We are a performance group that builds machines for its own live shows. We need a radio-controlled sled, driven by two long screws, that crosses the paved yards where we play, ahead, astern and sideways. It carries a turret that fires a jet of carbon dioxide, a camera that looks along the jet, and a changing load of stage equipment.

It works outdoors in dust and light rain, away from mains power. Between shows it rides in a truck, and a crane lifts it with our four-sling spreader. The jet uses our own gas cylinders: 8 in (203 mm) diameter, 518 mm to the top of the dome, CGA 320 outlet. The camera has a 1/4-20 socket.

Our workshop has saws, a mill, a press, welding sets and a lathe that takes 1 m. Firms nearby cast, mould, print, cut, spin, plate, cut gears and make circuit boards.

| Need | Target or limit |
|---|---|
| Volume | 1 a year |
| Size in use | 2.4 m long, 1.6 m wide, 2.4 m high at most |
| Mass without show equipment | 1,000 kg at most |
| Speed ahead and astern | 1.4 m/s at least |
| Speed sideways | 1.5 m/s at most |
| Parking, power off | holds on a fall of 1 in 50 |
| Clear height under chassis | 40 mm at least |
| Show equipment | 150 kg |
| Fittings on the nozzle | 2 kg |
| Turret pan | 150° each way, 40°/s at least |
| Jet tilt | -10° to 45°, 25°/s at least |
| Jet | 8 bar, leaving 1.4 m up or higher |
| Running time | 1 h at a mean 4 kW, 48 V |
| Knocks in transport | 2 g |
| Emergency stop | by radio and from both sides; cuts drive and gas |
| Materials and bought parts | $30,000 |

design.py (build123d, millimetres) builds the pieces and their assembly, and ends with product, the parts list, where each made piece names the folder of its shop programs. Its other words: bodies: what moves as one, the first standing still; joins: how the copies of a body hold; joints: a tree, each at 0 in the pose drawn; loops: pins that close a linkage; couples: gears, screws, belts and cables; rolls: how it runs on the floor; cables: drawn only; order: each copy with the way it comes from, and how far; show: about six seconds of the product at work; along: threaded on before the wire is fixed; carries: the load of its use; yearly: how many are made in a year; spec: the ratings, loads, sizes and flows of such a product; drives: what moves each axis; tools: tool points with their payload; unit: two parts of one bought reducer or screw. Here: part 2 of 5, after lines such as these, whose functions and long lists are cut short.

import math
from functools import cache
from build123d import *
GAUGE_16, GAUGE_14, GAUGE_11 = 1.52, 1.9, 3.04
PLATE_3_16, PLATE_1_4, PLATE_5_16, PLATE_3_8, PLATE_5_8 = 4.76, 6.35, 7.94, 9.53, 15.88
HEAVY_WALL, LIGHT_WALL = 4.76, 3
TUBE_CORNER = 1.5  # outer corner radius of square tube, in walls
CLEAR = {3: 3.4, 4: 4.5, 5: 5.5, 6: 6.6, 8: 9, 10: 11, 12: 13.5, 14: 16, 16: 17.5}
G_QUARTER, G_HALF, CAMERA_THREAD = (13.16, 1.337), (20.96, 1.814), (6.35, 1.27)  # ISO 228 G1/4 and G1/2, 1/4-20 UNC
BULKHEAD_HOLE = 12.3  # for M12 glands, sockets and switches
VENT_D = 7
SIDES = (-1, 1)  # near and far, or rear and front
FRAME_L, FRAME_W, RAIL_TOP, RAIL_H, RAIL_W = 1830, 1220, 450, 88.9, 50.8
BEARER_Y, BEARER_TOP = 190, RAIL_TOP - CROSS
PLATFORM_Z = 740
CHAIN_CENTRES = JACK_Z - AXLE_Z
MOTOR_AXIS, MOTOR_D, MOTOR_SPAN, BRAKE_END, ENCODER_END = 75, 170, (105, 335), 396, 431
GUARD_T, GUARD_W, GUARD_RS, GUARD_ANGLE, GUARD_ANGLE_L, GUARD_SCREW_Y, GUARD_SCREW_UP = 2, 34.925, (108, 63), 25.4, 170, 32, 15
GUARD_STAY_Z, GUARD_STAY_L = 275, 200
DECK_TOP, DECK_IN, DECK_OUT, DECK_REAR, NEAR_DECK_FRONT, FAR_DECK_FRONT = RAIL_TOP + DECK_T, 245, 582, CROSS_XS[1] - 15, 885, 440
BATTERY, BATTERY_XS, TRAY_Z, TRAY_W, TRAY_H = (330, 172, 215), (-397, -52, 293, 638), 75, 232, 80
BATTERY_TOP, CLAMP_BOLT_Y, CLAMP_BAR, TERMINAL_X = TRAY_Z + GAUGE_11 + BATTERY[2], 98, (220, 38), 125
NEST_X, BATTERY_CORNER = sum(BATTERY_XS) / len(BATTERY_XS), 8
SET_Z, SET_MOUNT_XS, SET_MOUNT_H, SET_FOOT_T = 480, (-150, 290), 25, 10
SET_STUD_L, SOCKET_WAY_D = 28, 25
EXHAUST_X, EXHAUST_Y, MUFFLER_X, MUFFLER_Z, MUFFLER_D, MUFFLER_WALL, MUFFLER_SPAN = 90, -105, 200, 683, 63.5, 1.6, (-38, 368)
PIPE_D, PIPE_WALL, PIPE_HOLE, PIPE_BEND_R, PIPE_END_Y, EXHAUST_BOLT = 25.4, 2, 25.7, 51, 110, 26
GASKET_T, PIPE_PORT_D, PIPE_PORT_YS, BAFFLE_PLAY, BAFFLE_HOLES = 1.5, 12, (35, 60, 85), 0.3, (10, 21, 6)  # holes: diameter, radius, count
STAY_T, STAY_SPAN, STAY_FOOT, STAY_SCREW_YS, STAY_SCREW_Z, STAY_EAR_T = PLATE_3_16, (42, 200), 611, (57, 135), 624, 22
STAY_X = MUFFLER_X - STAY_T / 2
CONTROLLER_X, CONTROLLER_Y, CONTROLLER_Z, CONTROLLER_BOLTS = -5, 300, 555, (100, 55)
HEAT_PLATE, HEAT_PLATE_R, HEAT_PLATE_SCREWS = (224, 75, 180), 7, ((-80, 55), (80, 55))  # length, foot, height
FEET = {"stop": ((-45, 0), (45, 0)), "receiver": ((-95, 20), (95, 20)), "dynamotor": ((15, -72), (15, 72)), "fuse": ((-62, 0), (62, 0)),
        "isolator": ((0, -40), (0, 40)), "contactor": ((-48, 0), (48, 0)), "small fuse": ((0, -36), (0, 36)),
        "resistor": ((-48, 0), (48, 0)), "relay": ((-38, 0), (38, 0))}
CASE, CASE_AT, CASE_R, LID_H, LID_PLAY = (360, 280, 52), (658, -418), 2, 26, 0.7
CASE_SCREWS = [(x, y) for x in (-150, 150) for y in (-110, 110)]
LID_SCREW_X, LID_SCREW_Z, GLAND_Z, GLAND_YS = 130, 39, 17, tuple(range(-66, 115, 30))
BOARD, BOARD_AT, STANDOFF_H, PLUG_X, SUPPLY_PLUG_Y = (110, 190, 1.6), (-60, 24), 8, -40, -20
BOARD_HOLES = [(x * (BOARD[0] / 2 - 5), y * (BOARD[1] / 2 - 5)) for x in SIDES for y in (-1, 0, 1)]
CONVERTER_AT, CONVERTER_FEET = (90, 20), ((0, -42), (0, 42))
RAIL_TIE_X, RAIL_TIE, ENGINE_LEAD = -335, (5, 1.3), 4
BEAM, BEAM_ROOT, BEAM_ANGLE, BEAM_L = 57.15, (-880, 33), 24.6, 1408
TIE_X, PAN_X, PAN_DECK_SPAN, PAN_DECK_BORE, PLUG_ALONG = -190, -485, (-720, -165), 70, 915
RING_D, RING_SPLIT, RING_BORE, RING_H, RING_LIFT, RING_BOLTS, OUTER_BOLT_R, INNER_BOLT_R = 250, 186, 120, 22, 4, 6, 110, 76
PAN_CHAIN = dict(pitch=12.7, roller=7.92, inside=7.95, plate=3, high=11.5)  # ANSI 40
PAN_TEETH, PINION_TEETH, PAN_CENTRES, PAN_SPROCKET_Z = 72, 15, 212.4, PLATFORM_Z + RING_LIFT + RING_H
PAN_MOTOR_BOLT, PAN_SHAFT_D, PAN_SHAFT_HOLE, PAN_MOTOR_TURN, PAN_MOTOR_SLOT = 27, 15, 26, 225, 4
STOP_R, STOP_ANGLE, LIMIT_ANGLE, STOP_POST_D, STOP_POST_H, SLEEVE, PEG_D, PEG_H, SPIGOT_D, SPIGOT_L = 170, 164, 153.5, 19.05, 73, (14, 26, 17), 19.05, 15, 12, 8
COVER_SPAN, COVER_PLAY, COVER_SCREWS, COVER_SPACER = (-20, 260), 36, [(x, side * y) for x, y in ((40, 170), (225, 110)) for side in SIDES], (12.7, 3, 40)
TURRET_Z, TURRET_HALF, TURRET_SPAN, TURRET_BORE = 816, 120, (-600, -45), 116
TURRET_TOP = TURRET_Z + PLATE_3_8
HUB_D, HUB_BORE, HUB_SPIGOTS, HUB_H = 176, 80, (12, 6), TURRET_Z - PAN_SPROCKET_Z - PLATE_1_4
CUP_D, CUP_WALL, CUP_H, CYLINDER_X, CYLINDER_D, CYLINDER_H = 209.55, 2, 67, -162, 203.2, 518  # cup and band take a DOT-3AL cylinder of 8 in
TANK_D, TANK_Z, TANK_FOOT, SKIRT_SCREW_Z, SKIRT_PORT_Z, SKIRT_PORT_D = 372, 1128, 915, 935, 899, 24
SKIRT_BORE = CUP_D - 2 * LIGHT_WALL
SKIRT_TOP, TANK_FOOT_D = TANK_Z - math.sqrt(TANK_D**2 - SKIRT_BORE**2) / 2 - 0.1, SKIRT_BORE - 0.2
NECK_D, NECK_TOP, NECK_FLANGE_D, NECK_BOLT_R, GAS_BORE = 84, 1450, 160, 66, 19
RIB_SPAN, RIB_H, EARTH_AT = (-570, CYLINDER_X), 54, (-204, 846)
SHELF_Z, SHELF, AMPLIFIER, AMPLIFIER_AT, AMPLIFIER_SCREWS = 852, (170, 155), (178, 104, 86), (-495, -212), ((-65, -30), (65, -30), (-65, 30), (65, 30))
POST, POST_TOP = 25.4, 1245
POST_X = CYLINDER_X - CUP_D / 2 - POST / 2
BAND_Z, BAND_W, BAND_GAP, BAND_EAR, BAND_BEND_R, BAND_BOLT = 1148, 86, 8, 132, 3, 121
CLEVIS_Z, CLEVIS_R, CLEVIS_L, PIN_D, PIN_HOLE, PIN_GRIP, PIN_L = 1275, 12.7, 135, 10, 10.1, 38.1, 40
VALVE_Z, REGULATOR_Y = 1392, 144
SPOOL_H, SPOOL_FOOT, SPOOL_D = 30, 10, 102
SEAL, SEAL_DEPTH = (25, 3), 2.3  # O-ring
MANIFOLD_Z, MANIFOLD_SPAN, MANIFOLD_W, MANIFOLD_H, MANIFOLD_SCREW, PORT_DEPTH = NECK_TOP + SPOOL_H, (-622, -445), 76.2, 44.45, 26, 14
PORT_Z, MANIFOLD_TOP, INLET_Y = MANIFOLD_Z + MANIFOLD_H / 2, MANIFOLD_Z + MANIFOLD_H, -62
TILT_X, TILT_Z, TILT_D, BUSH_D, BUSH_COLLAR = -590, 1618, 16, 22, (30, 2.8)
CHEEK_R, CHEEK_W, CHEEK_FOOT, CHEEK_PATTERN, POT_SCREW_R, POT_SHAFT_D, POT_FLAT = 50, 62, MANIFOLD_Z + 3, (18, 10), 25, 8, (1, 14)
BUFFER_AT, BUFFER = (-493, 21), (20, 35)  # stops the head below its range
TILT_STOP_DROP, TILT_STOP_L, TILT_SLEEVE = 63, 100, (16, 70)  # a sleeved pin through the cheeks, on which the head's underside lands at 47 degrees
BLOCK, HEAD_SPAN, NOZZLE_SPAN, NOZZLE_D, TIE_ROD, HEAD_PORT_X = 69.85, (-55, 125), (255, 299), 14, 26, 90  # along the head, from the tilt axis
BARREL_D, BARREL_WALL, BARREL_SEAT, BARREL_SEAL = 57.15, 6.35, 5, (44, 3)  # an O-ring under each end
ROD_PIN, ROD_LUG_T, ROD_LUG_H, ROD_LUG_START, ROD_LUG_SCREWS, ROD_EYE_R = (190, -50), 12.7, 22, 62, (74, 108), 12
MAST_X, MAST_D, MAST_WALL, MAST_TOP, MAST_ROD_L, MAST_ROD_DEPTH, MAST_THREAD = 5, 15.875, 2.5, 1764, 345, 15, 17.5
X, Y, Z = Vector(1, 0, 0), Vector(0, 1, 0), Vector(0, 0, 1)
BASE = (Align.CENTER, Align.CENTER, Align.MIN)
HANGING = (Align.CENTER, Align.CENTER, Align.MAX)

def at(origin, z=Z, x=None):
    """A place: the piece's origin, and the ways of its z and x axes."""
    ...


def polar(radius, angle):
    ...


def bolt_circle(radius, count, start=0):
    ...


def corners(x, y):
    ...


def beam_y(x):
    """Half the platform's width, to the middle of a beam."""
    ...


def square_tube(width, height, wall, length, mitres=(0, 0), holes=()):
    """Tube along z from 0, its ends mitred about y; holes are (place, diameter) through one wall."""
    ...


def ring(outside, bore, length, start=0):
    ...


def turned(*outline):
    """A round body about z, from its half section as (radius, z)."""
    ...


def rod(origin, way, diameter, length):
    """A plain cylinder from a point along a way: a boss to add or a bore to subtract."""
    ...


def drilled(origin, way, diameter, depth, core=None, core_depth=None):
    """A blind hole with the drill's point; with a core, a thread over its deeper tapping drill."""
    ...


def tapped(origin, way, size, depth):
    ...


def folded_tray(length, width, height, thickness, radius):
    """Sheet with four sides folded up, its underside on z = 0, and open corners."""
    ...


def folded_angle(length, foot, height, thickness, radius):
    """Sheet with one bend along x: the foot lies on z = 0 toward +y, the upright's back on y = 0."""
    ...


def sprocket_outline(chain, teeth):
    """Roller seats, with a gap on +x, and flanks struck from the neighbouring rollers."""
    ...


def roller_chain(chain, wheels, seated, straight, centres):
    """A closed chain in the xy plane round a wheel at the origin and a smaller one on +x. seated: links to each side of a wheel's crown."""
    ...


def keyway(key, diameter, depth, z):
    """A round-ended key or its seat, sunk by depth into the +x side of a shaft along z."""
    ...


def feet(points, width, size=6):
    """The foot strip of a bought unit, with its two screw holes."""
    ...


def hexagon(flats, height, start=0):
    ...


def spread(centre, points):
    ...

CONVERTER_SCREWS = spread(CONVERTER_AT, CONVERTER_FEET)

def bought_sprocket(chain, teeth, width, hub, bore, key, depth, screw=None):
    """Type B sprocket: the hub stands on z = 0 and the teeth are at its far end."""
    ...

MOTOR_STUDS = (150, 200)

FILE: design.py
@cache
def make_motor_stator():
    """z runs inboard from the gearbox's axis; the two power studs stand on +x."""
    start, end = MOTOR_SPAN
    radius = MOTOR_D / 2
    with BuildPart() as stator:
        add(turned((12.53, start), (radius, start), (radius, start + 22), (radius - 3, start + 22), (radius - 3, end - 62), (radius, end - 62),
                   (radius, end - 5), (radius - 5, end), (12.53, end), (12.53, end - 14), (74, end - 14), (74, end - 66), (56, end - 66),
                   (56, start + 30), (74, start + 30), (74, start + 14), (12.53, start + 14)))
        for z in MOTOR_STUDS:
            add(rod((radius - 8, 0, z), X, 24, 14))
            add(rod((radius, 0, z), X, 14, 22))
        for way in (Y, -Y):
            add(rod(way * (radius - 8) + Z * (end - 34), way, 34, 15))  # brush caps
    return stator.part


@cache
def make_motor_armature():
    start, end = MOTOR_SPAN
    return turned((0, 52), (13, 52), (14.2, 72), (12.5, 72), (12.5, start + 14.05), (20, start + 14.05), (20, start + 30), (55, start + 30), (55, end - 66),
                  (36, end - 66), (36, end - 24), (20, end - 24), (20, end - 14.05), (12.5, end - 14.05), (12.5, BRAKE_END - 2), (5, BRAKE_END - 2),
                  (5, ENCODER_END - 12), (0, ENCODER_END - 12))


@cache
def make_motor_brake():
    with BuildPart() as brake:
        add(turned((13, MOTOR_SPAN[1]), (75, MOTOR_SPAN[1]), (75, MOTOR_SPAN[1] + 10), (68, MOTOR_SPAN[1] + 10), (68, MOTOR_SPAN[1] + 20),
                   (75, MOTOR_SPAN[1] + 20), (75, BRAKE_END), (13, BRAKE_END)))
        add(rod((69, 0, BRAKE_END - 16), X, 14, 18))
    return brake.part


@cache
def make_motor_encoder():
    with BuildPart() as encoder:
        add(rod((0, 0, BRAKE_END), Z, 58, ENCODER_END - BRAKE_END))
        add(rod((0, 0, BRAKE_END), Z, 11, 25), mode=Mode.SUBTRACT)
        add(rod((24, 0, ENCODER_END - 14), X, 12, 18))
    return encoder.part


GUARD_LEAN = math.degrees(math.asin((GUARD_RS[0] - GUARD_RS[1]) / CHAIN_CENTRES))
GUARD_RUN = CHAIN_CENTRES * math.cos(math.radians(GUARD_LEAN))
GUARD_SEAM = 0.6


def guard_outline(grow):
    (large, small), lean = (r + grow for r in GUARD_RS), 90 - GUARD_LEAN
    low, high = Vector(polar(large, lean)), Vector(polar(small, lean)) + X * CHAIN_CENTRES
    with BuildSketch() as outline:
        with BuildLine():
            ThreePointArc((low.X, -low.Y), (-large, 0), low)
            Line(low, high)
            ThreePointArc(high, (CHAIN_CENTRES + small, 0), (high.X, -high.Y))
            Line((high.X, -high.Y), (low.X, -low.Y))
        make_face()
    return outline.sketch


GUARD_MIDDLE = Vector(polar(GUARD_RS[0], 90 - GUARD_LEAN)) + Vector(polar(GUARD_RUN / 2, -GUARD_LEAN))


@cache
def make_chain_guard():
    """A hoop of strip round both sprockets, butt-welded in the middle of one run."""
    with BuildPart() as hoop:
        with BuildSketch():
            add(guard_outline(GUARD_T / 2))
            add(guard_outline(-GUARD_T / 2), mode=Mode.SUBTRACT)
            with Locations(GUARD_MIDDLE):
                Rectangle(GUARD_SEAM, 4 * GUARD_T, rotation=-GUARD_LEAN, mode=Mode.SUBTRACT)
        extrude(amount=GUARD_W / 2, both=True)
    return hoop.part


def guard_angle(length):
    with BuildPart() as bracket:
        with BuildSketch():
            Rectangle(GUARD_ANGLE, LIGHT_WALL, align=Align.MIN)
            Rectangle(LIGHT_WALL, GUARD_ANGLE, align=Align.MIN)
        extrude(amount=length / 2, both=True)
        with Locations(*[at((0, GUARD_SCREW_UP, side * GUARD_SCREW_Y), X) for side in SIDES]):
            Hole(CLEAR[5] / 2)
    return bracket.part


@cache
def make_guard_bracket():
    return guard_angle(GUARD_ANGLE_L)


@cache
def make_guard_stay():
    return guard_angle(GUARD_STAY_L)


# ================================================================ generating set and electrics
SET_FOOT_Z = BEARER_TOP + SET_MOUNT_H


def set_foot(x):
    """A cross foot of the generating set, in the frame's coordinates."""
    with BuildPart() as foot:
        with Locations((x, 0, SET_FOOT_Z)):
            Box(56, 2 * BEARER_Y + 40, SET_FOOT_T, align=BASE)
            with GridLocations(0, 2 * BEARER_Y, 1, 2):
                Hole(CLEAR[10] / 2)
    return foot.part


@cache
def make_engine():
    """Crankcase, fan shroud, finned cylinder and fuel tank of the generating set."""
    with BuildPart() as engine:
        with Locations((-25, 0, SET_Z - 15)):
            Box(270, 290, 250)
        fillet(engine.edges(), 35)
        with Locations(at((-150, 0, SET_Z), -X)):
            add(turned((0, 0), (145, 0), (145, 45), (128, 66), (80, 66), (72, 80), (0, 80)))
        with Locations((EXHAUST_X - 55, -70, SET_Z + 100)):
            Box(80, 100, 130, align=BASE)
        with Locations(*[(EXHAUST_X - 55, -70, SET_Z + z) for z in range(118, 236, 14)]):
            Box(104, 140, 6)
        with Locations((EXHAUST_X - 15, EXHAUST_Y, MUFFLER_Z)):
            Box(30, 76, 44)
        with BuildSketch(Plane.XY.offset(SET_Z + 105)):
            with Locations((-115, 0)):
                RectangleRounded(170, 280, 45)
        extrude(amount=95)
        add(rod((-100, 70, SET_Z + 200), Z, 52, 18))  # filler cap
        add(rod((70, 120, SET_Z + 90), Z, 46, 150))  # carburettor and intake
        add(set_foot(SET_MOUNT_XS[0]))
        add(rod((EXHAUST_X, EXHAUST_Y, MUFFLER_Z), -X, PIPE_D - 2 * PIPE_WALL, 26), mode=Mode.SUBTRACT)
        for side in SIDES:
            add(rod((EXHAUST_X, EXHAUST_Y + side * EXHAUST_BOLT, MUFFLER_Z), -X, 8, 18), mode=Mode.SUBTRACT)
    return engine.part


@cache
def make_air_cleaner():
    with BuildPart() as cleaner:
        with Locations((95, 120, SET_Z + 240)):
            add(turned((0, 0), (62, 0), (62, 8), (57, 8), (57, 36), (62, 36), (62, 42), (40, 54), (7, 54), (7, 66), (0, 66)))
        with Locations((95, 120, SET_Z + 304)):
            Box(40, 5, 14)
    return cleaner.part


@cache
def make_generator():
    with BuildPart() as generator:
        with Locations(at((110, 0, SET_Z), X)):
            add(turned((0, 0), (120, 0), (132, 20), (140, 150), (140, 215), (150, 222), (150, 250), (142, 256), (0, 256)))
        with Locations((325, 0, SET_Z + 150)):
            Box(56, 64, 36)  # terminal box
        with Locations(*[(366, y, SET_Z + z) for y, z in bolt_circle(124, 8, 22.5)]):
            Cylinder(9, 18, rotation=(0, 90, 0))
        add(set_foot(SET_MOUNT_XS[1]))
        with BuildSketch(Plane.YZ.offset(STAY_X)):  # the muffler's ear
            Polygon((STAY_SPAN[0], 600), (100, 545), (150, STAY_FOOT), (150, 636), (STAY_SPAN[0], 636), align=None)
        extrude(amount=-STAY_EAR_T)
        for y in STAY_SCREW_YS:
            add(rod((STAY_X, y, STAY_SCREW_Z), -X, 8, 18), mode=Mode.SUBTRACT)
    return generator.part


@cache
def make_generator_end_bell():
    return turned((0, 0), (100, 0), (100, 20), (92, 24), (84, 18), (80, 18), (70, 26), (30, 30), (0, 30))


@cache
def make_set_mount():
    """A rubber bobbin with a stud below and a tapped hole above."""
    return turned((0, -SET_STUD_L), (5, -SET_STUD_L), (5, 0), (20, 0), (20, 3), (18, 8), (18, 17), (20, 22), (20, SET_MOUNT_H), (5, SET_MOUNT_H), (5, 11), (0, 11))


def exhaust_port(thickness):
    with BuildPart() as flange:
        with BuildSketch():
            RectangleRounded(2 * EXHAUST_BOLT + 24, 42, 12)
        extrude(amount=thickness)
        Hole(PIPE_HOLE / 2)
        with GridLocations(2 * EXHAUST_BOLT, 0, 2, 1):
            Hole(CLEAR[8] / 2)
    return flange.part


@cache
def make_exhaust_flange():
    return exhaust_port(PLATE_1_4)


@cache
def make_exhaust_gasket():
    return exhaust_port(GASKET_T)


PIPE_X = EXHAUST_X + GASKET_T + 1
PIPE_LEGS = (MUFFLER_X - PIPE_X, PIPE_END_Y - EXHAUST_Y)
PIPE_PORTS = [(PIPE_LEGS[0], y - EXHAUST_Y) for y in PIPE_PORT_YS]


@cache
def make_exhaust_pipe():
    """The baffle shuts its end, and the gas leaves through the cross holes."""
    with BuildPart() as pipe:
        with BuildLine() as path:
            FilletPolyline((0, 0), (PIPE_LEGS[0], 0), PIPE_LEGS, radius=PIPE_BEND_R)
        with BuildSketch(Plane.YZ):
            Circle(PIPE_D / 2)
            Circle(PIPE_D / 2 - PIPE_WALL, mode=Mode.SUBTRACT)
        sweep(path=path.line)
        with Locations(*PIPE_PORTS):
            Cylinder(PIPE_PORT_D / 2, 2 * PIPE_D, mode=Mode.SUBTRACT)
    return pipe.part


@cache
def make_muffler_baffle():
    diameter, radius, count = BAFFLE_HOLES
    with BuildPart() as baffle:
        Cylinder(MUFFLER_D / 2 - MUFFLER_WALL - BAFFLE_PLAY, GAUGE_11, align=BASE)
        with PolarLocations(radius, count):
            Hole(diameter / 2)
    return baffle.part


@cache
def make_muffler_stay():
    """It ties the can to the generator, which shakes with the engine; drawn in the frame's y and z."""
    top = MUFFLER_Z - MUFFLER_D / 2
    with BuildPart() as stay:
        with BuildSketch() as outline:
            Polygon((STAY_SPAN[0], STAY_FOOT), (STAY_SCREW_YS[1] + 15, STAY_FOOT), (STAY_SPAN[1], top - 10), (STAY_SPAN[1], top), (STAY_SPAN[0], top), align=None)
            fillet(outline.vertices().filter_by_position(Axis.Y, STAY_FOOT, top - 1), 5)
        extrude(amount=STAY_T, dir=Z)
        with Locations(*[(y, STAY_SCREW_Z) for y in STAY_SCREW_YS]):
            Hole(CLEAR[8] / 2)
    return stay.part


@cache
def make_muffler_tube():
    return ring(MUFFLER_D, MUFFLER_D - 2 * MUFFLER_WALL, MUFFLER_SPAN[1] - MUFFLER_SPAN[0])


@cache
def make_muffler_cap():
    return ring(MUFFLER_D, PIPE_HOLE, GAUGE_11)


@cache
def make_battery():
    with BuildPart() as battery:
        with BuildSketch():
            RectangleRounded(*BATTERY[:2], BATTERY_CORNER)
        extrude(amount=BATTERY[2])
        with Locations(*[(side * TERMINAL_X, 0, BATTERY[2]) for side in SIDES]):
            Cylinder(10, 18, align=BASE)
    return battery.part


@cache
def make_controller_plate():
    """It spreads the controller's heat; the foot points outboard, under the controller."""
    with BuildPart() as plate:
        add(folded_angle(*HEAT_PLATE, PLATE_3_16, HEAT_PLATE_R))
        with Locations(*HEAT_PLATE_SCREWS):
            Hole(CLEAR[6] / 2)
        with Locations(*[at((x, 0, CONTROLLER_Z - DECK_TOP + z), Y) for x, z in corners(*CONTROLLER_BOLTS)]):
            Hole(CLEAR[6] / 2)
    return plate.part


CONTROLLER_STUDS, CONTROLLER_STUD_TOP = (-66, -32, 2, 36), 92


@cache
def make_controller():
    """Its base lies on z = 0; y is up, where the four power studs and the signal socket stand."""
    with BuildPart() as controller:
        Box(220, 150, 6, align=BASE)
        with BuildSketch():
            RectangleRounded(180, 150, 14)
        extrude(amount=42)
        with Locations((0, 0, 42)), GridLocations(14, 0, 12, 1):
            Box(5, 140, 20, align=BASE)
        for x in CONTROLLER_STUDS:
            add(rod((x, 70, 24), Y, 16, CONTROLLER_STUD_TOP - 70))
        with Locations((68, 80, 24)):
            Box(26, 14, 26)
        with Locations(*corners(*CONTROLLER_BOLTS)):
            Hole(CLEAR[6] / 2)
    return controller.part


def housed_unit(size, foot, corner=6):
    """The rounded housing of a bought electrical unit on its foot strip."""
    with BuildPart() as unit:
        with BuildSketch():
            RectangleRounded(*size[:2], corner)
        extrude(amount=size[2])
        fillet(unit.edges().group_by(Axis.Z)[-1], corner / 2)
        add(feet(FEET[foot], 22))
    return unit.part


@cache
def make_stop_station():
    return housed_unit((68, 68, 62), "stop")


@cache
def make_stop_button():
    return turned((0, 0), (15, 0), (15, 12), (11, 12), (11, 32), (20, 32), (20, 40), (13, 47), (0, 49))


@cache
def make_radio_receiver():
    with BuildPart() as receiver:
        add(housed_unit((168, 100, 72), "receiver"))
        add(rod((0, -50, 36), -Y, 18, 12))  # channel knob
        add(rod((84, 36, 45), X, 14, 12))  # socket
    return receiver.part


@cache
def make_dynamotor():
    with BuildPart() as machine:
        with Locations(at((-55, 0, 66), X)):
            add(turned((0, 0), (48, 0), (60, 12), (60, 30), (56, 30), (56, 92), (62, 92), (62, 108), (50, 126), (34, 130), (34, 142), (24, 142), (22, 134), (0, 134)))
            with Locations((0, 0, 112)):
                with PolarLocations(44, 4):
                    Box(13, 26, 20, align=BASE, mode=Mode.SUBTRACT)  # vents of the end shield
                with PolarLocations(51, 4, 45):
                    add(hexagon(10, 16))  # its tie bolts
        with Locations((10, 0, 0)):
            Box(60, 80, 30, align=BASE)
        add(feet(FEET["dynamotor"], 26))
        with Locations((25, 0, 115)):
            add(turned((0, 0), (16, 0), (16, 16), (22, 16), (22, 30), (12, 40), (0, 41)))  # terminal cap
        add(rod((-15, -30, 100), -Y, 34, 26))  # brush cap
    return machine.part


@cache
def make_fuse():
    with BuildPart() as holder:
        add(housed_unit((100, 40, 26), "fuse"))
        with Locations((0, 0, 26)):
            Box(36, 22, 10, align=BASE)
            with GridLocations(62, 0, 2, 1):
                Cylinder(8, 22, align=BASE)
    return holder.part


@cache
def make_small_fuse():
    with BuildPart() as holder:
        add(housed_unit((24, 52, 20), "small fuse"))
        with Locations((0, 0, 20)), GridLocations(0, 30, 1, 2):
            Cylinder(5, 12, align=BASE)
    return holder.part


@cache
def make_isolator():
    with BuildPart() as isolator:
        add(housed_unit((54, 54, 92), "isolator"))
        with Locations((0, 0, 92)):
            Box(14, 46, 16, align=BASE)
        for y in (-14, 14):
            add(rod((-20, y, 50), -X, 16, 24))
    return isolator.part


@cache
def make_contactor():
    with BuildPart() as contactor:
        add(housed_unit((70, 60, 70), "contactor"))
        with Locations((0, 0, 70)), GridLocations(36, 0, 2, 1):
            Cylinder(8, 18, align=BASE)
    return contactor.part


@cache
def make_precharge_resistor():
    return housed_unit((70, 24, 20), "resistor", 3)


@cache
def make_turret_relay():
    with BuildPart() as relay:
        add(housed_unit((50, 50, 52), "relay"))
        with Locations((0, 0, 52)):
            Box(20, 6, 10, align=BASE)  # its blade fuse
    return relay.part


LID = (CASE[0] + 2 * (GAUGE_16 + LID_PLAY), CASE[1] + 2 * (GAUGE_16 + LID_PLAY), LID_H)
LID_TOP = CASE[2] + GAUGE_16 + CASE_R
# The lid drops on with play, and is then drawn against the near and the rear wall
LID_SCREWS = [*[(Vector(side * LID_SCREW_X, -CASE[1] / 2, LID_SCREW_Z), -Y) for side in SIDES], (Vector(-CASE[0] / 2, 0, LID_SCREW_Z), -X)]
LID_SEAT = Pos(LID_PLAY, LID_PLAY, LID_TOP) * Rot(180, 0, 0)
STANDOFFS = spread(BOARD_AT, BOARD_HOLES)
CLINCH_HOLE, STANDOFF_HOLE = 5.4, 4.2


@cache
def make_case():
    """Not sealed: the lid sheds rain, the open corners drain, and the glands grip the leads."""
    with BuildPart() as case:
        add(folded_tray(*CASE, GAUGE_16, CASE_R))
        with Locations(*CASE_SCREWS, *CONVERTER_SCREWS):
            Hole(CLEAR[5] / 2)
        with Locations(*STANDOFFS):
            Hole(STANDOFF_HOLE / 2)
        with Locations(*[at(*screw) for screw in LID_SCREWS]):
            Hole(CLINCH_HOLE / 2, depth=2 * GAUGE_16)
        for y in GLAND_YS:
            add(rod((-CASE[0] / 2, y, GLAND_Z), X, BULKHEAD_HOLE, 5), mode=Mode.SUBTRACT)
    return case.part


@cache
def make_case_lid():
    """Drawn as it is folded, open side up."""
    with BuildPart() as lid:
        add(folded_tray(*LID, GAUGE_16, CASE_R))
        with Locations(*[LID_SEAT.inverse() * at(*screw) for screw in LID_SCREWS]):
            Hole(CLEAR[4] / 2, depth=2 * GAUGE_16)
    return lid.part


@cache
def make_control_board():
    with BuildPart() as board:
        Box(*BOARD, align=BASE)
        with Locations(*BOARD_HOLES):
            Hole(3.2 / 2)
    return board.part


@cache
def make_rail_tie():
    """It wraps the near rail, at the origin, and the engine's lead that lies on it."""
    with BuildPart() as tie:
        for grow, mode in ((RAIL_TIE[1], Mode.ADD), (0, Mode.SUBTRACT)):
            with BuildSketch():
                corner = TUBE_CORNER * HEAVY_WALL
                RectangleRounded(RAIL_W + 2 * grow, RAIL_H + 2 * grow, corner + grow)
                with Locations((0, RAIL_H / 2 + grow)):
                    Trapezoid(RAIL_W - 2 * corner, ENGINE_LEAD, 15, align=(Align.CENTER, Align.MIN))
            extrude(amount=RAIL_TIE[0] / 2, both=True, mode=mode)
    return tie.part


@cache
def make_converter():
    with BuildPart() as converter:
        Box(56, 62, 24, align=BASE)
        add(feet(CONVERTER_FEET, 16, 5))
    return converter.part


# ================================================================ platform and pan drive
TIE_L = 2 * (beam_y(TIE_X) - BEAM / 2 / math.cos(math.radians(BEAM_ANGLE)))
PAN_MOTOR_BOLTS = spread((PAN_CENTRES, 0), corners(PAN_MOTOR_BOLT, PAN_MOTOR_BOLT))
STOP_POSTS = [polar(STOP_R, side * STOP_ANGLE) for side in SIDES]
LIMIT_SWITCHES = [polar(STOP_R, side * LIMIT_ANGLE) for side in SIDES]
OUTER_BOLTS, INNER_BOLTS = bolt_circle(OUTER_BOLT_R, RING_BOLTS, 30), bolt_circle(INNER_BOLT_R, RING_BOLTS, 30)
PAN_KEY, PAN_KEY_DEPTH, PINION_HUB, PINION_SCREW = (5, 5, 20), 3, (44, 25), (6, 8)
PINION_Z = PAN_SPROCKET_Z + PLATE_1_4 - PINION_HUB[1]


@cache
def make_platform_beam():
    return square_tube(BEAM, BEAM, LIGHT_WALL, BEAM_L)


@cache
def make_platform_tie():
    return square_tube(BEAM, BEAM, LIGHT_WALL, TIE_L, (-BEAM_ANGLE, BEAM_ANGLE), [(at((0, -BEAM / 2, BEAM), -Y), VENT_D)])


@cache
def make_pan_deck():
    """Origin on the pan axis; the gearmotor slides in its slots to tension the chain."""
    rear, front = PAN_DECK_SPAN
    with BuildPart() as deck:
        with BuildSketch() as outline:
            Polygon(*[(x - PAN_X, side * beam_y(x)) for x, side in ((rear, -1), (front, -1), (front, 1), (rear, 1))], align=None)
            fillet(outline.vertices(), 8)
            with Locations((PAN_CENTRES, 0)):
                SlotCenterToCenter(PAN_MOTOR_SLOT, PAN_SHAFT_HOLE, mode=Mode.SUBTRACT)
            with Locations(*PAN_MOTOR_BOLTS):
                SlotCenterToCenter(PAN_MOTOR_SLOT, CLEAR[8], mode=Mode.SUBTRACT)
        extrude(amount=PLATE_3_8)
        Hole(PAN_DECK_BORE / 2)
        with Locations(*OUTER_BOLTS):
            Hole(CLEAR[10] / 2)
        with Locations(*STOP_POSTS):
            Hole(SPIGOT_D / 2 + 0.15)
        with Locations(*LIMIT_SWITCHES):
            Hole(BULKHEAD_HOLE / 2)
        with Locations(*COVER_SCREWS):
            Hole(6 / 2)
    return deck.part


@cache
def make_pan_cover():
    """It lies between the beams over the pinion and both nips of the chain, and draws out forward once the turret is panned aside"""
    rear, front = COVER_SPAN
    with BuildPart() as cover:
        with BuildSketch() as outline:
            Polygon(*[(x, side * (beam_y(PAN_X + x) - COVER_PLAY)) for x, side in ((rear, -1), (front, -1), (front, 1), (rear, 1))], align=None)
            with Locations((rear, 0)):
                SlotCenterToCenter(-2 * rear, HUB_D + 8, mode=Mode.SUBTRACT)
            fillet([corner for corner in outline.vertices() if abs(corner.X) > 1], 6)
        extrude(amount=GAUGE_14)
        with Locations(*COVER_SCREWS):
            Hole(CLEAR[6] / 2)
    return cover.part


@cache
def make_cover_spacer():
    diameter, wall, length = COVER_SPACER
    return ring(diameter, diameter - 2 * wall, length)


@cache
def make_deck_grommet():
    lip, groove = PAN_DECK_BORE / 2 + 5, PAN_DECK_BORE / 2
    return turned((groove - 5, -3), (lip, -3), (lip, 0), (groove, 0), (groove, PLATE_3_8), (lip, PLATE_3_8), (lip, PLATE_3_8 + 3), (groove - 5, PLATE_3_8 + 3))


STOP_POST_OUTLINE = [(SLEEVE[0] / 2 - 1, STOP_POST_H), (SLEEVE[0] / 2, STOP_POST_H - 1), (SLEEVE[0] / 2, STOP_POST_H - SLEEVE[2]), (STOP_POST_D / 2, STOP_POST_H - SLEEVE[2])]
SPIGOT_OUTLINE = [(SPIGOT_D / 2 - 0.5, -SPIGOT_L), (SPIGOT_D / 2, 0.5 - SPIGOT_L), (SPIGOT_D / 2, 0), (PEG_D / 2, 0)]


@cache
def make_stop_post():
    return turned((0, -SPIGOT_L), *SPIGOT_OUTLINE, *STOP_POST_OUTLINE[::-1], (0, STOP_POST_H))


@cache
def make_stop_sleeve():
    return ring(SLEEVE[1], SLEEVE[0] - 0.6, SLEEVE[2])


@cache
def make_limit_switch():
    with BuildPart() as switch:
        Cylinder(6, 85, align=HANGING)
    return switch.part


@cache
def make_slewing_outer_ring():
    with BuildPart() as outer:
        add(ring(RING_D, RING_SPLIT + 1, RING_H))
        add(rod((0, 0, 9.97), Z, RING_SPLIT + 10.06, 6.06), mode=Mode.SUBTRACT)
        with Locations(*OUTER_BOLTS):
            Hole(10 / 2)
    return outer.part


@cache
def make_slewing_inner_ring():
    with BuildPart() as inner:
        add(ring(RING_SPLIT, RING_BORE, RING_H, RING_LIFT))
        add(ring(RING_SPLIT + 10, RING_BORE, 6, 10))
        with Locations(*INNER_BOLTS):
            Hole(10 / 2)
    return inner.part


@cache
def make_pan_sprocket():
    with BuildPart() as sprocket:
        with BuildSketch():
            add(sprocket_outline(PAN_CHAIN, PAN_TEETH))
        extrude(amount=PLATE_1_4)
        Hole(RING_BORE / 2 + 0.15)
        with Locations(*INNER_BOLTS):
            Hole(CLEAR[10] / 2)
    return sprocket.part


@cache
def make_pan_pinion():
    return bought_sprocket(PAN_CHAIN, PINION_TEETH, PLATE_1_4, PINION_HUB, PAN_SHAFT_D, PAN_KEY, PAN_KEY_DEPTH, PINION_SCREW)


@cache
def make_pan_chain():
    return roller_chain(PAN_CHAIN, (PAN_TEETH, PINION_TEETH), (24, 2), 15, PAN_CENTRES)


@cache
def make_pan_gearmotor():
    """Worm box and motor; it hangs from its face at z = 0."""
    way, across = Vector(polar(1, PAN_MOTOR_TURN)), Vector(polar(1, PAN_MOTOR_TURN - 90))
    with BuildPart() as case:
        with BuildSketch():
            RectangleRounded(84, 84, 14)
        extrude(amount=-76)
        add(rod(across * 26 - Z * 46, way, 52, 80))
        add(rod(across * 26 + way * 72 - Z * 46, way, 78, 130))
        add(rod(across * 26 + way * 202 - Z * 46, way, 50, 12))
        Hole(PAN_SHAFT_D / 2 + 0.03)
        add(rod((0, 0, -56.05), Z, 56.1, 24.1), mode=Mode.SUBTRACT)
        for x, y in corners(PAN_MOTOR_BOLT, PAN_MOTOR_BOLT):
            add(rod((x, y, 0), -Z, 8, 18), mode=Mode.SUBTRACT)
    return case.part


@cache
def make_pan_output():
    """The worm wheel, whose teeth aren't drawn, on its keyed shaft."""
    top = PAN_SPROCKET_Z + PLATE_1_4 - PLATFORM_Z + PLATE_3_8
    with BuildPart() as output:
        add(rod((0, 0, -75), Z, PAN_SHAFT_D, top + 75))
        add(rod((0, 0, -56), Z, 56, 24))
        add(keyway(PAN_KEY, PAN_SHAFT_D, PAN_KEY_DEPTH, top - 12))
    return output.part


@cache
def make_pan_potentiometer():
    return turned((0, -76), (22, -76), (22, -81), (14, -81), (14, -108), (0, -108))


PLUG_D, TIE_BAND = 40, (8, 1.5)


@cache
def make_turret_plug():
    """A mated twist-lock plug and connector, along z."""
    ribs = [(PLUG_D / 2 - 2 * (k in (1, 2)), 8 + 8 * n + 4 * (k > 1)) for n in range(4) for k in range(4)]
    return turned((0, -50), (10, -50), (15, -36), (PLUG_D / 2, -30), *ribs, (PLUG_D / 2, 44), (11, 58), (0, 58))


@cache
def make_cable_tie():
    """It wraps the beam, at the origin, and the plug that lies on it."""
    with BuildPart() as tie:
        for grow, mode in ((TIE_BAND[1], Mode.ADD), (0, Mode.SUBTRACT)):
            with BuildSketch():
                half, crown = BEAM / 2 + grow, Vector(0, (BEAM + PLUG_D) / 2)
                right, left = (crown + Vector(polar(PLUG_D / 2 + grow, angle)) for angle in (20, 160))
                with BuildLine():
                    Polyline(left, (-half, half), (-half, -half), (half, -half), (half, half), right)
                    ThreePointArc(right, crown + Y * (PLUG_D / 2 + grow), left)
                make_face()
            extrude(amount=TIE_BAND[0] / 2, both=True, mode=mode)
    return tie.part


# ================================================================ turret
HUB_OUTLINES = [[(spigot / 2 - 1, end), (spigot / 2, end - way), (spigot / 2, face), (HUB_D / 2 - 0.5, face), (HUB_D / 2, face - way * 0.5)]
                for spigot, face, end, way in ((RING_BORE - 0.06, 0, -HUB_SPIGOTS[0], -1), (TURRET_BORE - 0.4, HUB_H, HUB_H + HUB_SPIGOTS[1], 1))]
SKIRT_SCREW_ANGLES, SKIRT_PORT_ANGLES = (45, 135, 225, 315), (240, 300)
NECK_BOLTS, MANIFOLD_SCREWS = bolt_circle(NECK_BOLT_R, 6, 30), corners(MANIFOLD_SCREW, MANIFOLD_SCREW)


@cache
def make_turret_hub():
    """Its spigots centre the sprocket and the turret plate on the slewing ring."""
    lower, upper = HUB_OUTLINES
    with BuildPart() as hub:
        add(turned((0, lower[0][1]), *lower, *upper[::-1], (0, upper[0][1])))
        Hole(HUB_BORE / 2)
        with Locations(*INNER_BOLTS):
            Hole(CLEAR[10] / 2)
    return hub.part


@cache
def make_turret_plate():
    rear, front = (x - PAN_X for x in TURRET_SPAN)
    with BuildPart() as plate:
        with BuildSketch() as outline:
            with Locations((rear, 0)):
                Rectangle(front - rear, 2 * TURRET_HALF, align=(Align.MIN, Align.CENTER))
            fillet(outline.vertices().group_by(Axis.X)[0], 20)
            fillet(outline.vertices().group_by(Axis.X)[-1], TURRET_HALF - 10)
        extrude(amount=PLATE_3_8)
        Hole(TURRET_BORE / 2)
        with Locations((CYLINDER_X - PAN_X, 0)):
            Hole(60 / 2)  # drains the cup
        with Locations(*INNER_BOLTS):
            Hole(CLEAR[10] / 2)
        with Locations((STOP_R, 0)):
            Hole(SPIGOT_D / 2 + 0.15)
    return plate.part


@cache
def make_stop_peg():
    return turned((0, -SPIGOT_L), *SPIGOT_OUTLINE, (PEG_D / 2, PEG_H - 1), (PEG_D / 2 - 1, PEG_H), (0, PEG_H))


@cache
def make_turret_rib():
    """Origin at its front foot; the tapped hole takes the earth bolt."""
    with BuildPart() as rib:
        with BuildSketch() as outline:
            Rectangle(RIB_SPAN[1] - RIB_SPAN[0], RIB_H, align=(Align.MAX, Align.MIN))
            fillet(outline.vertices().group_by(Axis.Y)[-1], 6)
        extrude(amount=PLATE_1_4)
        with Locations((EARTH_AT[0] - RIB_SPAN[1], EARTH_AT[1] - TURRET_TOP)):
            Hole(6 / 2)
    return rib.part


@cache
def make_tank_skirt():
    with BuildPart() as skirt:
        add(ring(CUP_D, SKIRT_BORE, SKIRT_TOP - TURRET_TOP))
        for angles, z, diameter in ((SKIRT_SCREW_ANGLES, SKIRT_SCREW_Z, CLEAR[8]), (SKIRT_PORT_ANGLES, SKIRT_PORT_Z, SKIRT_PORT_D)):
            for angle in angles:
                add(rod((0, 0, z - TURRET_TOP), polar(1, angle), diameter, CUP_D), mode=Mode.SUBTRACT)
    return skirt.part


@cache
def make_grommet():
    lip, groove = SKIRT_PORT_D / 2 + 3, SKIRT_PORT_D / 2
    return turned((8, -5), (lip, -5), (lip, -2.6), (groove, -2.6), (groove, 1.5), (lip, 1.5), (lip, 4), (8, 4))


@cache
def make_cylinder_cup():
    return ring(CUP_D, CUP_D - 2 * CUP_WALL, CUP_H)


BAND_R, BAND_BOLT_Z = CYLINDER_D / 2 + 0.05, BAND_Z + BAND_W / 2


@cache
def make_turret_post():
    holes = [(at((0, side * POST / 2, BAND_BOLT_Z - TURRET_TOP), side * Y), CLEAR[8]) for side in SIDES]
    return square_tube(POST, POST, LIGHT_WALL, POST_TOP - TURRET_TOP, holes=[(at((0, POST / 2, 15), Y), VENT_D), *holes])


def band_knee(end, gap):
    """The centre of the bend into an ear."""
    y = gap / 2 + GAUGE_11 + BAND_BEND_R
    return Vector(end * math.sqrt((BAND_R + GAUGE_11 + BAND_BEND_R) ** 2 - y**2), y)


BAND_KNEES = [band_knee(-1, PIN_GRIP), band_knee(1, BAND_GAP)]
BAND_TIPS, BAND_BOLT_XS = (POST_X - POST / 2 - CYLINDER_X, BAND_EAR), (POST_X - CYLINDER_X, BAND_BOLT)

@cache
def make_cylinder_band():
    """One of two like halves: the rear ears are bolted to the post, and the front ones drawn together. With them off, the cylinder only has to be lifted out of its cup."""
    with BuildPart() as band:
        with BuildSketch():
            with BuildLine():
                for radius, bend in ((BAND_R + GAUGE_11, BAND_BEND_R), (BAND_R, BAND_BEND_R + GAUGE_11)):
                    starts = [knee.normalized() * radius for knee in BAND_KNEES]
                    ThreePointArc(starts[0], (0, radius), starts[1])
                    for end, start, knee, tip in zip(SIDES, starts, BAND_KNEES, BAND_TIPS):
                        RadiusArc(start, knee - Y * bend, -end * bend)
                        Line(knee - Y * bend, (tip, knee.Y - bend))
                for knee, tip in zip(BAND_KNEES, BAND_TIPS):
                    Line((tip, knee.Y - BAND_BEND_R), (tip, knee.Y - BAND_BEND_R - GAUGE_11))
            make_face()
        extrude(amount=BAND_W, dir=Z)
        for x, knee in zip(BAND_BOLT_XS, BAND_KNEES):
            add(rod((x, 0, BAND_W / 2), Y, CLEAR[8], knee.Y), mode=Mode.SUBTRACT)
    return band.part


@cache
def make_clevis_lug():
    with BuildPart() as lug:
        with BuildSketch():
            Circle(CLEVIS_R)
            Rectangle(2 * CLEVIS_R, CLEVIS_L, align=(Align.CENTER, Align.MAX))
        extrude(amount=PLATE_1_4)
        Hole(PIN_HOLE / 2)
        with Locations((0, BAND_BOLT_Z - CLEVIS_Z)):
            Hole(CLEAR[8] / 2)
    return lug.part


SHELF_Y = -CUP_D / 2 - PLATE_1_4 - SHELF[1] / 2


@cache
def make_amplifier_shelf():
    with BuildPart() as shelf:
        with BuildSketch() as outline:
            Rectangle(*SHELF)
            fillet(outline.vertices().group_by(Axis.Y)[0], 8)
        extrude(amount=PLATE_3_16)
        with Locations(*spread((0, AMPLIFIER_AT[1] - SHELF_Y), AMPLIFIER_SCREWS)):
            Hole(CLEAR[5] / 2)
    return shelf.part


TOP_SOCKETS = ((-80, -14), (-80, 18), (74, 28), (46, 34))


@cache
def make_turret_amplifier():
    with BuildPart() as amplifier:
        Box(*AMPLIFIER, align=BASE)
        fillet(amplifier.edges().filter_by(Axis.X), 5)
        with BuildSketch(*[Plane.YZ.offset(end * (AMPLIFIER[0] / 2 - 7)) for end in SIDES]):  # seams of the end caps
            with Locations((0, AMPLIFIER[2] / 2)):
                Rectangle(AMPLIFIER[1] + 2, AMPLIFIER[2] + 2)
                RectangleRounded(AMPLIFIER[1] - 2, AMPLIFIER[2] - 2, 4, mode=Mode.SUBTRACT)
        extrude(amount=0.75, both=True, mode=Mode.SUBTRACT)
        for y, z in corners(24, 19):
            add(rod((AMPLIFIER[0] / 2, y, AMPLIFIER[2] / 2 + z), X, 22, 10))  # sockets
        for x, y in TOP_SOCKETS:
            add(rod((x, y, AMPLIFIER[2]), Z, 14, 4))
        for x, y in AMPLIFIER_SCREWS:
            add(rod((x, y, 0), Z, 5, 12), mode=Mode.SUBTRACT)
    return amplifier.part


@cache
def make_round_tank():
    """A bought pressure sphere with its foot ring, girth seam and gusseted neck; the origin is its middle."""
    top, foot = NECK_TOP - TANK_Z, TANK_FOOT - TANK_Z
    with BuildPart() as tank:
        Sphere(TANK_D / 2)
        Cylinder(TANK_D / 2 + 1.5, 5)
        add(ring(TANK_FOOT_D - 4, TANK_FOOT_D - 24, 70, foot))
        for angle in SKIRT_SCREW_ANGLES:
            add(rod((*polar(TANK_FOOT_D / 2 - 0.2, angle), SKIRT_SCREW_Z - TANK_Z), polar(-1, angle), 15, 6))  # screw pads
        Cylinder(NECK_D / 2, top, align=BASE)
        add(rod((0, 0, top - 12), Z, NECK_FLANGE_D, 12))
        with Locations((0, 0, top - 12)), PolarLocations(NECK_D / 2 + 8, 6):
            Box(28, 8, 150, align=HANGING)
        Sphere(TANK_D / 2 - 3, mode=Mode.SUBTRACT)
        Cylinder(NECK_D / 2 - 5, top - 12, align=BASE, mode=Mode.SUBTRACT)
        Cylinder(GAS_BORE / 2, top, align=BASE, mode=Mode.SUBTRACT)
        for x, y in NECK_BOLTS:
            add(rod((x, y, top), -Z, 8, 12), mode=Mode.SUBTRACT)
        for angle in SKIRT_SCREW_ANGLES:
            add(rod((0, 0, SKIRT_SCREW_Z - TANK_Z), polar(1, angle), 8, CUP_D / 2), mode=Mode.SUBTRACT)
    return tank.part


@cache
def make_gas_cylinder():
    radius, neck = CYLINDER_D / 2, CYLINDER_H + 18
    with BuildPart() as cylinder:
        Cylinder(radius, CYLINDER_H - radius, align=BASE)
        fillet(cylinder.edges().sort_by(Axis.Z)[0], 12)
        with Locations((0, 0, CYLINDER_H - radius)):
            Sphere(radius, arc_size1=0, align=None)
        Cylinder(26, neck, align=BASE)
        with Locations((0, 0, 15)):
            Cylinder(radius - 8, CYLINDER_H - radius - 15, align=BASE, mode=Mode.SUBTRACT)
        with Locations((0, 0, CYLINDER_H - radius)):
            Sphere(radius - 8, arc_size1=0, align=None, mode=Mode.SUBTRACT)
        add(rod((0, 0, neck), -Z, 12, 40), mode=Mode.SUBTRACT)
    return cylinder.part


CYLINDER_TOP = TURRET_TOP + CYLINDER_H + 18
CGA_320 = (20.96, 1.814)  # 0.825-14 NGO, the carbon dioxide outlet


@cache
def make_cylinder_valve():
    outlet = VALVE_Z - CYLINDER_TOP
    with BuildPart() as valve:
        add(turned((0, 0), (20, 0), (20, 8), (15, 10), (15, 50), (6, 54), (6, 68), (24, 68), (26, 74), (24, 80), (0, 80)))
        add(rod((0, 0, outlet), Y, CGA_320[0], 40))
        Cylinder(4, outlet + 5, align=BASE, mode=Mode.SUBTRACT)
        add(rod((0, 0, outlet), Y, 6, 40), mode=Mode.SUBTRACT)
    return valve.part


@cache
def make_cylinder_handle():
    """The carrying collar round the valve, open toward the outlet and the near side."""
    with BuildPart() as handle:
        add(turned((26, -12), (62, -12), (62, 92), (52, 92), (52, -4), (26, -4)))
        for angle, width, low, high in ((90, 62, 0, 100), (-55, 70, 4, 100), (190, 56, 20, 70)):
            with Locations(Rot(0, 0, angle) * Pos(55, 0, (low + high) / 2)):
                Box(70, width, high - low, mode=Mode.SUBTRACT)
    return handle.part


GAUGES, REGULATOR_OUTLET = ((-8, 73), (78, 67)), (62, -32)


@cache
def make_regulator():
    """The origin is the middle of its body; the inlet nut points to -y, the outlet down."""
    with BuildPart() as regulator:
        with Locations(at((0, 0, 0), X)):
            add(turned((0, -26), (28, -26), (28, 16), (24, 22), (12, 44), (4, 44), (4, 58), (0, 58)))
        add(rod((0, 0, 0), -Y, 14, REGULATOR_Y - 40))
        with Locations(at((0, 26 - REGULATOR_Y, 0), Y)):
            add(hexagon(29, 26))
        add(rod((0, 26 - REGULATOR_Y, 0), Y, CGA_320[0], 14), mode=Mode.SUBTRACT)
        for y, z in GAUGES:
            add(rod((0, 0, 0), (0, y, z), 13, math.hypot(y, z)))
            add(rod((-12, y, z), X, 54, 29))
            add(rod((14, y, z), X, 48, 3), mode=Mode.SUBTRACT)
        add(rod((0, 0, -12), Y, 20, REGULATOR_OUTLET[0] + 10))
        add(rod((0, REGULATOR_OUTLET[0], -12), -Z, 20, -REGULATOR_OUTLET[1] - 12))
        add(rod((0, *REGULATOR_OUTLET), Z, G_QUARTER[0], 12), mode=Mode.SUBTRACT)
    return regulator.part


@cache
def make_gauge_dial():
    return turned((0, 0), (24, 0), (24, 3), (0, 4))


@cache
def make_lever_valve():
    """It hangs from its male thread at z = 0; the crimped hose end is below."""
    with BuildPart() as valve:
        add(turned((0, 10), (G_QUARTER[0] / 2, 10), (G_QUARTER[0] / 2, 0), (9, 0), (9, -50), (14, -54), (14, -92), (6, -96), (6, -112), (0, -112)))
        add(hexagon(22, 12, -12))
        add(rod((0, 0, -84), X, 10, 24))
        with Locations(Pos(24, 0, -84) * Rot(-42, 0, 0)):
            Box(6, 20, 100, align=BASE)
        Hole(3)
    return valve.part


# ================================================================ head and mast
SPOOL_TOP_OUTLINE = [(SPOOL_D / 2 - 0.5, SPOOL_H), (SPOOL_D / 2, SPOOL_H - 0.5), (SPOOL_D / 2, SPOOL_FOOT),
                     (NECK_FLANGE_D / 2 - 0.5, SPOOL_FOOT), (NECK_FLANGE_D / 2, SPOOL_FOOT - 0.5)]
SEAL_D, BARREL_SEAL_D = (bore + 2 * cord for bore, cord in (SEAL, BARREL_SEAL))
CHEEK_SCREWS = [(k * CHEEK_PATTERN[0], k * CHEEK_PATTERN[1]) for k in SIDES]
CHEEK_DOWELS = [(k * CHEEK_PATTERN[0], -k * CHEEK_PATTERN[1]) for k in SIDES]
TIE_RODS = corners(TIE_ROD, TIE_ROD)
TILT_HALF = MANIFOLD_W / 2 + PLATE_3_8
DOWEL_D, DOWEL_HOLE, DOWEL_DRILL, DOWEL_DEPTH = 5.98, 6.1, 5.8, 11  # pressed into the manifold, a slip fit in the cheek
SHAFT_FLAT, SHAFT_SCREW_BORE, TANK_WAY_DEPTH, HEAD_WAY_DEPTH = (0.8, 14), (10, 34), 28, 47
SPOOL_THREAD, BUFFER_THREAD, CHEEK_THREAD, ROD_LUG_THREAD = 15, 8, 13, 16  # depths


@cache
def make_neck_spool():
    """It joins the tank's flange to the manifold, with an O-ring in each face."""
    with BuildPart() as spool:
        add(turned((0, SPOOL_H), *SPOOL_TOP_OUTLINE, (NECK_FLANGE_D / 2, 0), (0, 0)))
        Hole(GAS_BORE / 2)
        for z, way in ((0, Z), (SPOOL_H, -Z)):
            add(rod((0, 0, z), way, SEAL_D, SEAL_DEPTH), mode=Mode.SUBTRACT)
        with Locations(*NECK_BOLTS):
            Hole(CLEAR[8] / 2)
        for x, y in MANIFOLD_SCREWS:
            add(tapped((x, y, SPOOL_H), -Z, 6, SPOOL_THREAD), mode=Mode.SUBTRACT)
    return spool.part


def gas_port(origin, way, thread, bore, depth):
    return drilled(origin, way, thread[0], PORT_DEPTH, bore, depth)


INLET_BORE, SINK_D, MANIFOLD_SINK = 11.8, 11, 6.5
SERVICE_PORT_XS, TANK_GAUGE_H = (0, -50), 40  # gauge and bleed valve, past the check valve on the tank's side


@cache
def make_manifold():
    """Origin on the pan axis, at its underside. Gas comes in at the near side and leaves at the rear; the far side has the tank's gauge and bleed valve."""
    rear, front = (x - PAN_X for x in MANIFOLD_SPAN)
    middle = MANIFOLD_H / 2
    with BuildPart() as block:
        with Locations((rear, 0, 0)):
            Box(front - rear, MANIFOLD_W, MANIFOLD_H, align=(Align.MIN, Align.CENTER, Align.MIN))
        add(drilled((0, 0, 0), Z, GAS_BORE, TANK_WAY_DEPTH), mode=Mode.SUBTRACT)
        add(gas_port((rear, 0, middle), X, G_HALF, GAS_BORE, -rear), mode=Mode.SUBTRACT)
        for x, side in ((0, -1), *[(x, 1) for x in SERVICE_PORT_XS]):
            add(gas_port((x, side * MANIFOLD_W / 2, middle), -side * Y, G_QUARTER, INLET_BORE, MANIFOLD_W / 2 - 4), mode=Mode.SUBTRACT)
        with Locations(*[(x, y, MANIFOLD_H) for x, y in MANIFOLD_SCREWS]):
            CounterBoreHole(CLEAR[6] / 2, SINK_D / 2, MANIFOLD_SINK)
        add(tapped((BUFFER_AT[0] - PAN_X, BUFFER_AT[1], MANIFOLD_H), -Z, 6, BUFFER_THREAD), mode=Mode.SUBTRACT)
        for side in SIDES:
            for x, z in CHEEK_SCREWS:
                add(tapped((TILT_X - PAN_X - side * x, side * MANIFOLD_W / 2, middle + z), -side * Y, 8, CHEEK_THREAD), mode=Mode.SUBTRACT)
            for x, z in CHEEK_DOWELS:
                add(drilled((TILT_X - PAN_X - side * x, side * MANIFOLD_W / 2, middle + z), -side * Y, DOWEL_D, DOWEL_DEPTH, DOWEL_DRILL, DOWEL_DEPTH + 2), mode=Mode.SUBTRACT)
    return block.part


POT_SCREWS, TILT_STOP_HOLE = [(side * POT_SCREW_R, 0) for side in SIDES], PIN_D + 0.3


@cache
def make_cheek():
    """Origin on the tilt axis, y up."""
    with BuildPart() as cheek:
        with BuildSketch() as outline:
            Circle(CHEEK_R)
            Rectangle(CHEEK_W, TILT_Z - CHEEK_FOOT, align=(Align.CENTER, Align.MAX))
            fillet(outline.vertices().filter_by_position(Axis.Y, CHEEK_FOOT - TILT_Z, -10), 5)
        extrude(amount=PLATE_3_8)
        Hole(BUSH_D / 2)
        with Locations(*spread((0, PORT_Z - TILT_Z), CHEEK_SCREWS)):
            Hole(CLEAR[8] / 2)
        with Locations(*spread((0, PORT_Z - TILT_Z), CHEEK_DOWELS)):
            Hole(DOWEL_HOLE / 2)
        with Locations(*POT_SCREWS):
            Hole(4 / 2)
        with Locations((0, -TILT_STOP_DROP)):
            Hole(TILT_STOP_HOLE / 2)
    return cheek.part


BUSH_L, BUSH_PRESS, BUSH_BORE = 9, 0.06, TILT_D + 0.07  # the bore closes by 0.05 when the bush is pressed in
BUSH_OUTLINE = [(BUSH_D / 2 - 0.4, BUSH_L), ((BUSH_D + BUSH_PRESS) / 2, BUSH_L - 1), ((BUSH_D + BUSH_PRESS) / 2, 0), (BUSH_COLLAR[0] / 2, 0), (BUSH_COLLAR[0] / 2, -BUSH_COLLAR[1])]


@cache
def make_tilt_bush():
    return turned((BUSH_BORE / 2, BUSH_L), *BUSH_OUTLINE, (BUSH_BORE / 2, -BUSH_COLLAR[1]))


SHAFT_R, SHAFT_END = TILT_D / 2 - 0.015, TILT_HALF + 16
SHAFT_OUTLINE = [(POT_SHAFT_D / 2 - 0.5, SHAFT_END), (POT_SHAFT_D / 2, SHAFT_END - 0.5), (POT_SHAFT_D / 2, TILT_HALF - 0.5), (SHAFT_R - 0.5, TILT_HALF - 0.5),
                 (SHAFT_R, TILT_HALF - 1), (SHAFT_R, 0.5 - TILT_HALF)]


@cache
def make_tilt_shaft():
    """The set screw bears on the middle flat; the flat on the thin end turns the potentiometer."""
    with BuildPart() as shaft:
        add(turned((0, SHAFT_END), *SHAFT_OUTLINE, (SHAFT_R - 0.5, -TILT_HALF), (0, -TILT_HALF)))
        with Locations((-SHAFT_R, 0, 0)):
            Box(2 * SHAFT_FLAT[0], TILT_D, SHAFT_FLAT[1], mode=Mode.SUBTRACT)
        with Locations((-POT_SHAFT_D / 2, 0, SHAFT_END)):
            Box(2 * POT_FLAT[0], TILT_D, 2 * POT_FLAT[1], mode=Mode.SUBTRACT)
    return shaft.part


@cache
def make_tilt_potentiometer():
    with BuildPart() as case:
        add(turned((4.5, 0), (32, 0), (32, 4), (19, 4), (19, 20), (17, 22), (0, 22), (0, 18), (9.03, 18), (9.03, 3), (4.5, 3)))
        with Locations(*POT_SCREWS):
            Hole(CLEAR[4] / 2)
    return case.part


@cache
def make_potentiometer_rotor():
    with BuildPart() as rotor:
        add(ring(18, POT_SHAFT_D + 0.1, 14.8, 3.1))
        with Locations((POT_FLAT[0] - POT_SHAFT_D / 2 - 0.05, 0, 3.1)):
            Box(2, POT_SHAFT_D, 14.8, align=(Align.MAX, Align.CENTER, Align.MIN))
    return rotor.part


@cache
def make_buffer():
    return turned((0, -6), (3, -6), (3, 0), (BUFFER[0] / 2, 0), (BUFFER[0] / 2, BUFFER[1]), (0, BUFFER[1]))


@cache
def make_tilt_sleeve():
    return ring(TILT_SLEEVE[0], PIN_D - 0.4, TILT_SLEEVE[1], -TILT_SLEEVE[1] / 2)


BARREL_SEAT_D, TIE_DEPTH, TIE_ROD_L, TIE_ROD_OUT = BARREL_D + 0.25, 15, 195, 9


@cache
def make_head_block():
    """Origin on the tilt axis. Gas comes in at the far side and leaves forward into the barrel."""
    rear, front = HEAD_SPAN
    with BuildPart() as block:
        with Locations((rear, 0, 0)):
            Box(front - rear, BLOCK, BLOCK, align=(Align.MIN, Align.CENTER, Align.CENTER))
        with Locations(at((0, 0, 0), Y)):
            Hole(TILT_D / 2)
        add(rod((rear, 0, 0), X, 8, -rear), mode=Mode.SUBTRACT)
        add(rod((rear, 0, 0), X, *SHAFT_SCREW_BORE), mode=Mode.SUBTRACT)
        add(rod((front, 0, 0), -X, BARREL_SEAT_D, BARREL_SEAT), mode=Mode.SUBTRACT)
        add(rod((front, 0, 0), -X, BARREL_SEAL_D, BARREL_SEAT + SEAL_DEPTH), mode=Mode.SUBTRACT)
        add(drilled((front, 0, 0), -X, GAS_BORE, HEAD_WAY_DEPTH), mode=Mode.SUBTRACT)
        add(gas_port((HEAD_PORT_X, BLOCK / 2, 0), -Y, G_HALF, GAS_BORE, BLOCK / 2 - 3), mode=Mode.SUBTRACT)
        add(tapped((MAST_X, 0, BLOCK / 2), -Z, 10, MAST_THREAD), mode=Mode.SUBTRACT)
        for y, z in TIE_RODS:
            add(tapped((front, y, z), -X, 6, TIE_DEPTH), mode=Mode.SUBTRACT)
        for x in ROD_LUG_SCREWS:
            add(tapped((x, 0, -BLOCK / 2), Z, 6, ROD_LUG_THREAD), mode=Mode.SUBTRACT)
    return block.part


@cache
def make_barrel():
    return ring(BARREL_D, BARREL_D - 2 * BARREL_WALL, NOZZLE_SPAN[0] - HEAD_SPAN[1] + 2 * BARREL_SEAT)


NOZZLE_L = NOZZLE_SPAN[1] - NOZZLE_SPAN[0]


@cache
def make_nozzle_block():
    """The barrel's seat is on z = 0, the jet leaves along z."""
    with BuildPart() as block:
        Box(BLOCK, BLOCK, NOZZLE_L, align=BASE)
        Hole(NOZZLE_D / 2)
        Cylinder(BARREL_SEAT_D / 2, BARREL_SEAT, align=BASE, mode=Mode.SUBTRACT)
        Cylinder(BARREL_SEAL_D / 2, BARREL_SEAT + SEAL_DEPTH, align=BASE, mode=Mode.SUBTRACT)
        with Locations(*TIE_RODS):
            Hole(CLEAR[6] / 2)
    return block.part


@cache
def make_rod_lug():
    """In the head's side view, from the tilt axis."""
    with BuildPart() as lug:
        with BuildSketch():
            with Locations((ROD_LUG_START, -BLOCK / 2)):
                Rectangle(ROD_PIN[0] - ROD_LUG_START, ROD_LUG_H, align=(Align.MIN, Align.MAX))
            with Locations(ROD_PIN):
                Circle(ROD_EYE_R)
        extrude(amount=ROD_LUG_T)
        with Locations(ROD_PIN):
            Hole(PIN_HOLE / 2)
        with Locations(*[at((x, 0, ROD_LUG_T / 2), Y) for x in ROD_LUG_SCREWS]):
            Hole(CLEAR[6] / 2)
    return lug.part


ACTUATOR_FOOT, ACTUATOR_TIP = Vector(POST_X, 0, CLEVIS_Z), Vector(TILT_X + ROD_PIN[0], 0, TILT_Z + ROD_PIN[1])
ACTUATOR_L, ACTUATOR_WAY = (ACTUATOR_TIP - ACTUATOR_FOOT).length, (ACTUATOR_TIP - ACTUATOR_FOOT).normalized()
ACTUATOR_TRAVEL = (-28, 152)


@cache
def make_actuator_body():
    """Its foot eye is the origin and the rod leaves along z; the motor lies on the far side, out of the way of a cylinder that is lifted out."""
    with BuildPart() as body:
        Cylinder(11.5, POST - 0.6, rotation=(90, 0, 0))
        Box(23, POST - 0.6, 30, align=BASE)
        add(rod((0, 0, 24), Z, 32, 232))
        with BuildSketch(Plane.XY.offset(92)):
            with Locations((0, 24)):
                RectangleRounded(70, 90, 18)
        extrude(amount=34)
        add(rod((0, 42, 126), Z, 54, 76))
        add(rod((0, 0, 48), Z, 26.1, 202), mode=Mode.SUBTRACT)
        add(rod((0, 0, 48), Z, 20.1, 210), mode=Mode.SUBTRACT)
        with Locations(at((0, 0, 0), Y)):
            Hole(PIN_HOLE / 2)
    return body.part


@cache
def make_actuator_rod():
    """Its fork's eye is the origin; the nut at its inner end stops it both ways."""
    inner = 48 - ACTUATOR_TRAVEL[0] - ACTUATOR_L
    with BuildPart() as ram:
        Cylinder(11, PIN_GRIP, rotation=(90, 0, 0))
        Box(22, PIN_GRIP, 30, align=HANGING)
        Box(30, ROD_LUG_T + 0.6, 44, mode=Mode.SUBTRACT)
        add(rod((0, 0, inner), Z, 20, -inner - 26))
        add(rod((0, 0, inner), Z, 26, 202 - ACTUATOR_TRAVEL[1] + ACTUATOR_TRAVEL[0]))
        with Locations(at((0, 0, 0), Y)):
            Hole(PIN_HOLE / 2)
    return ram.part
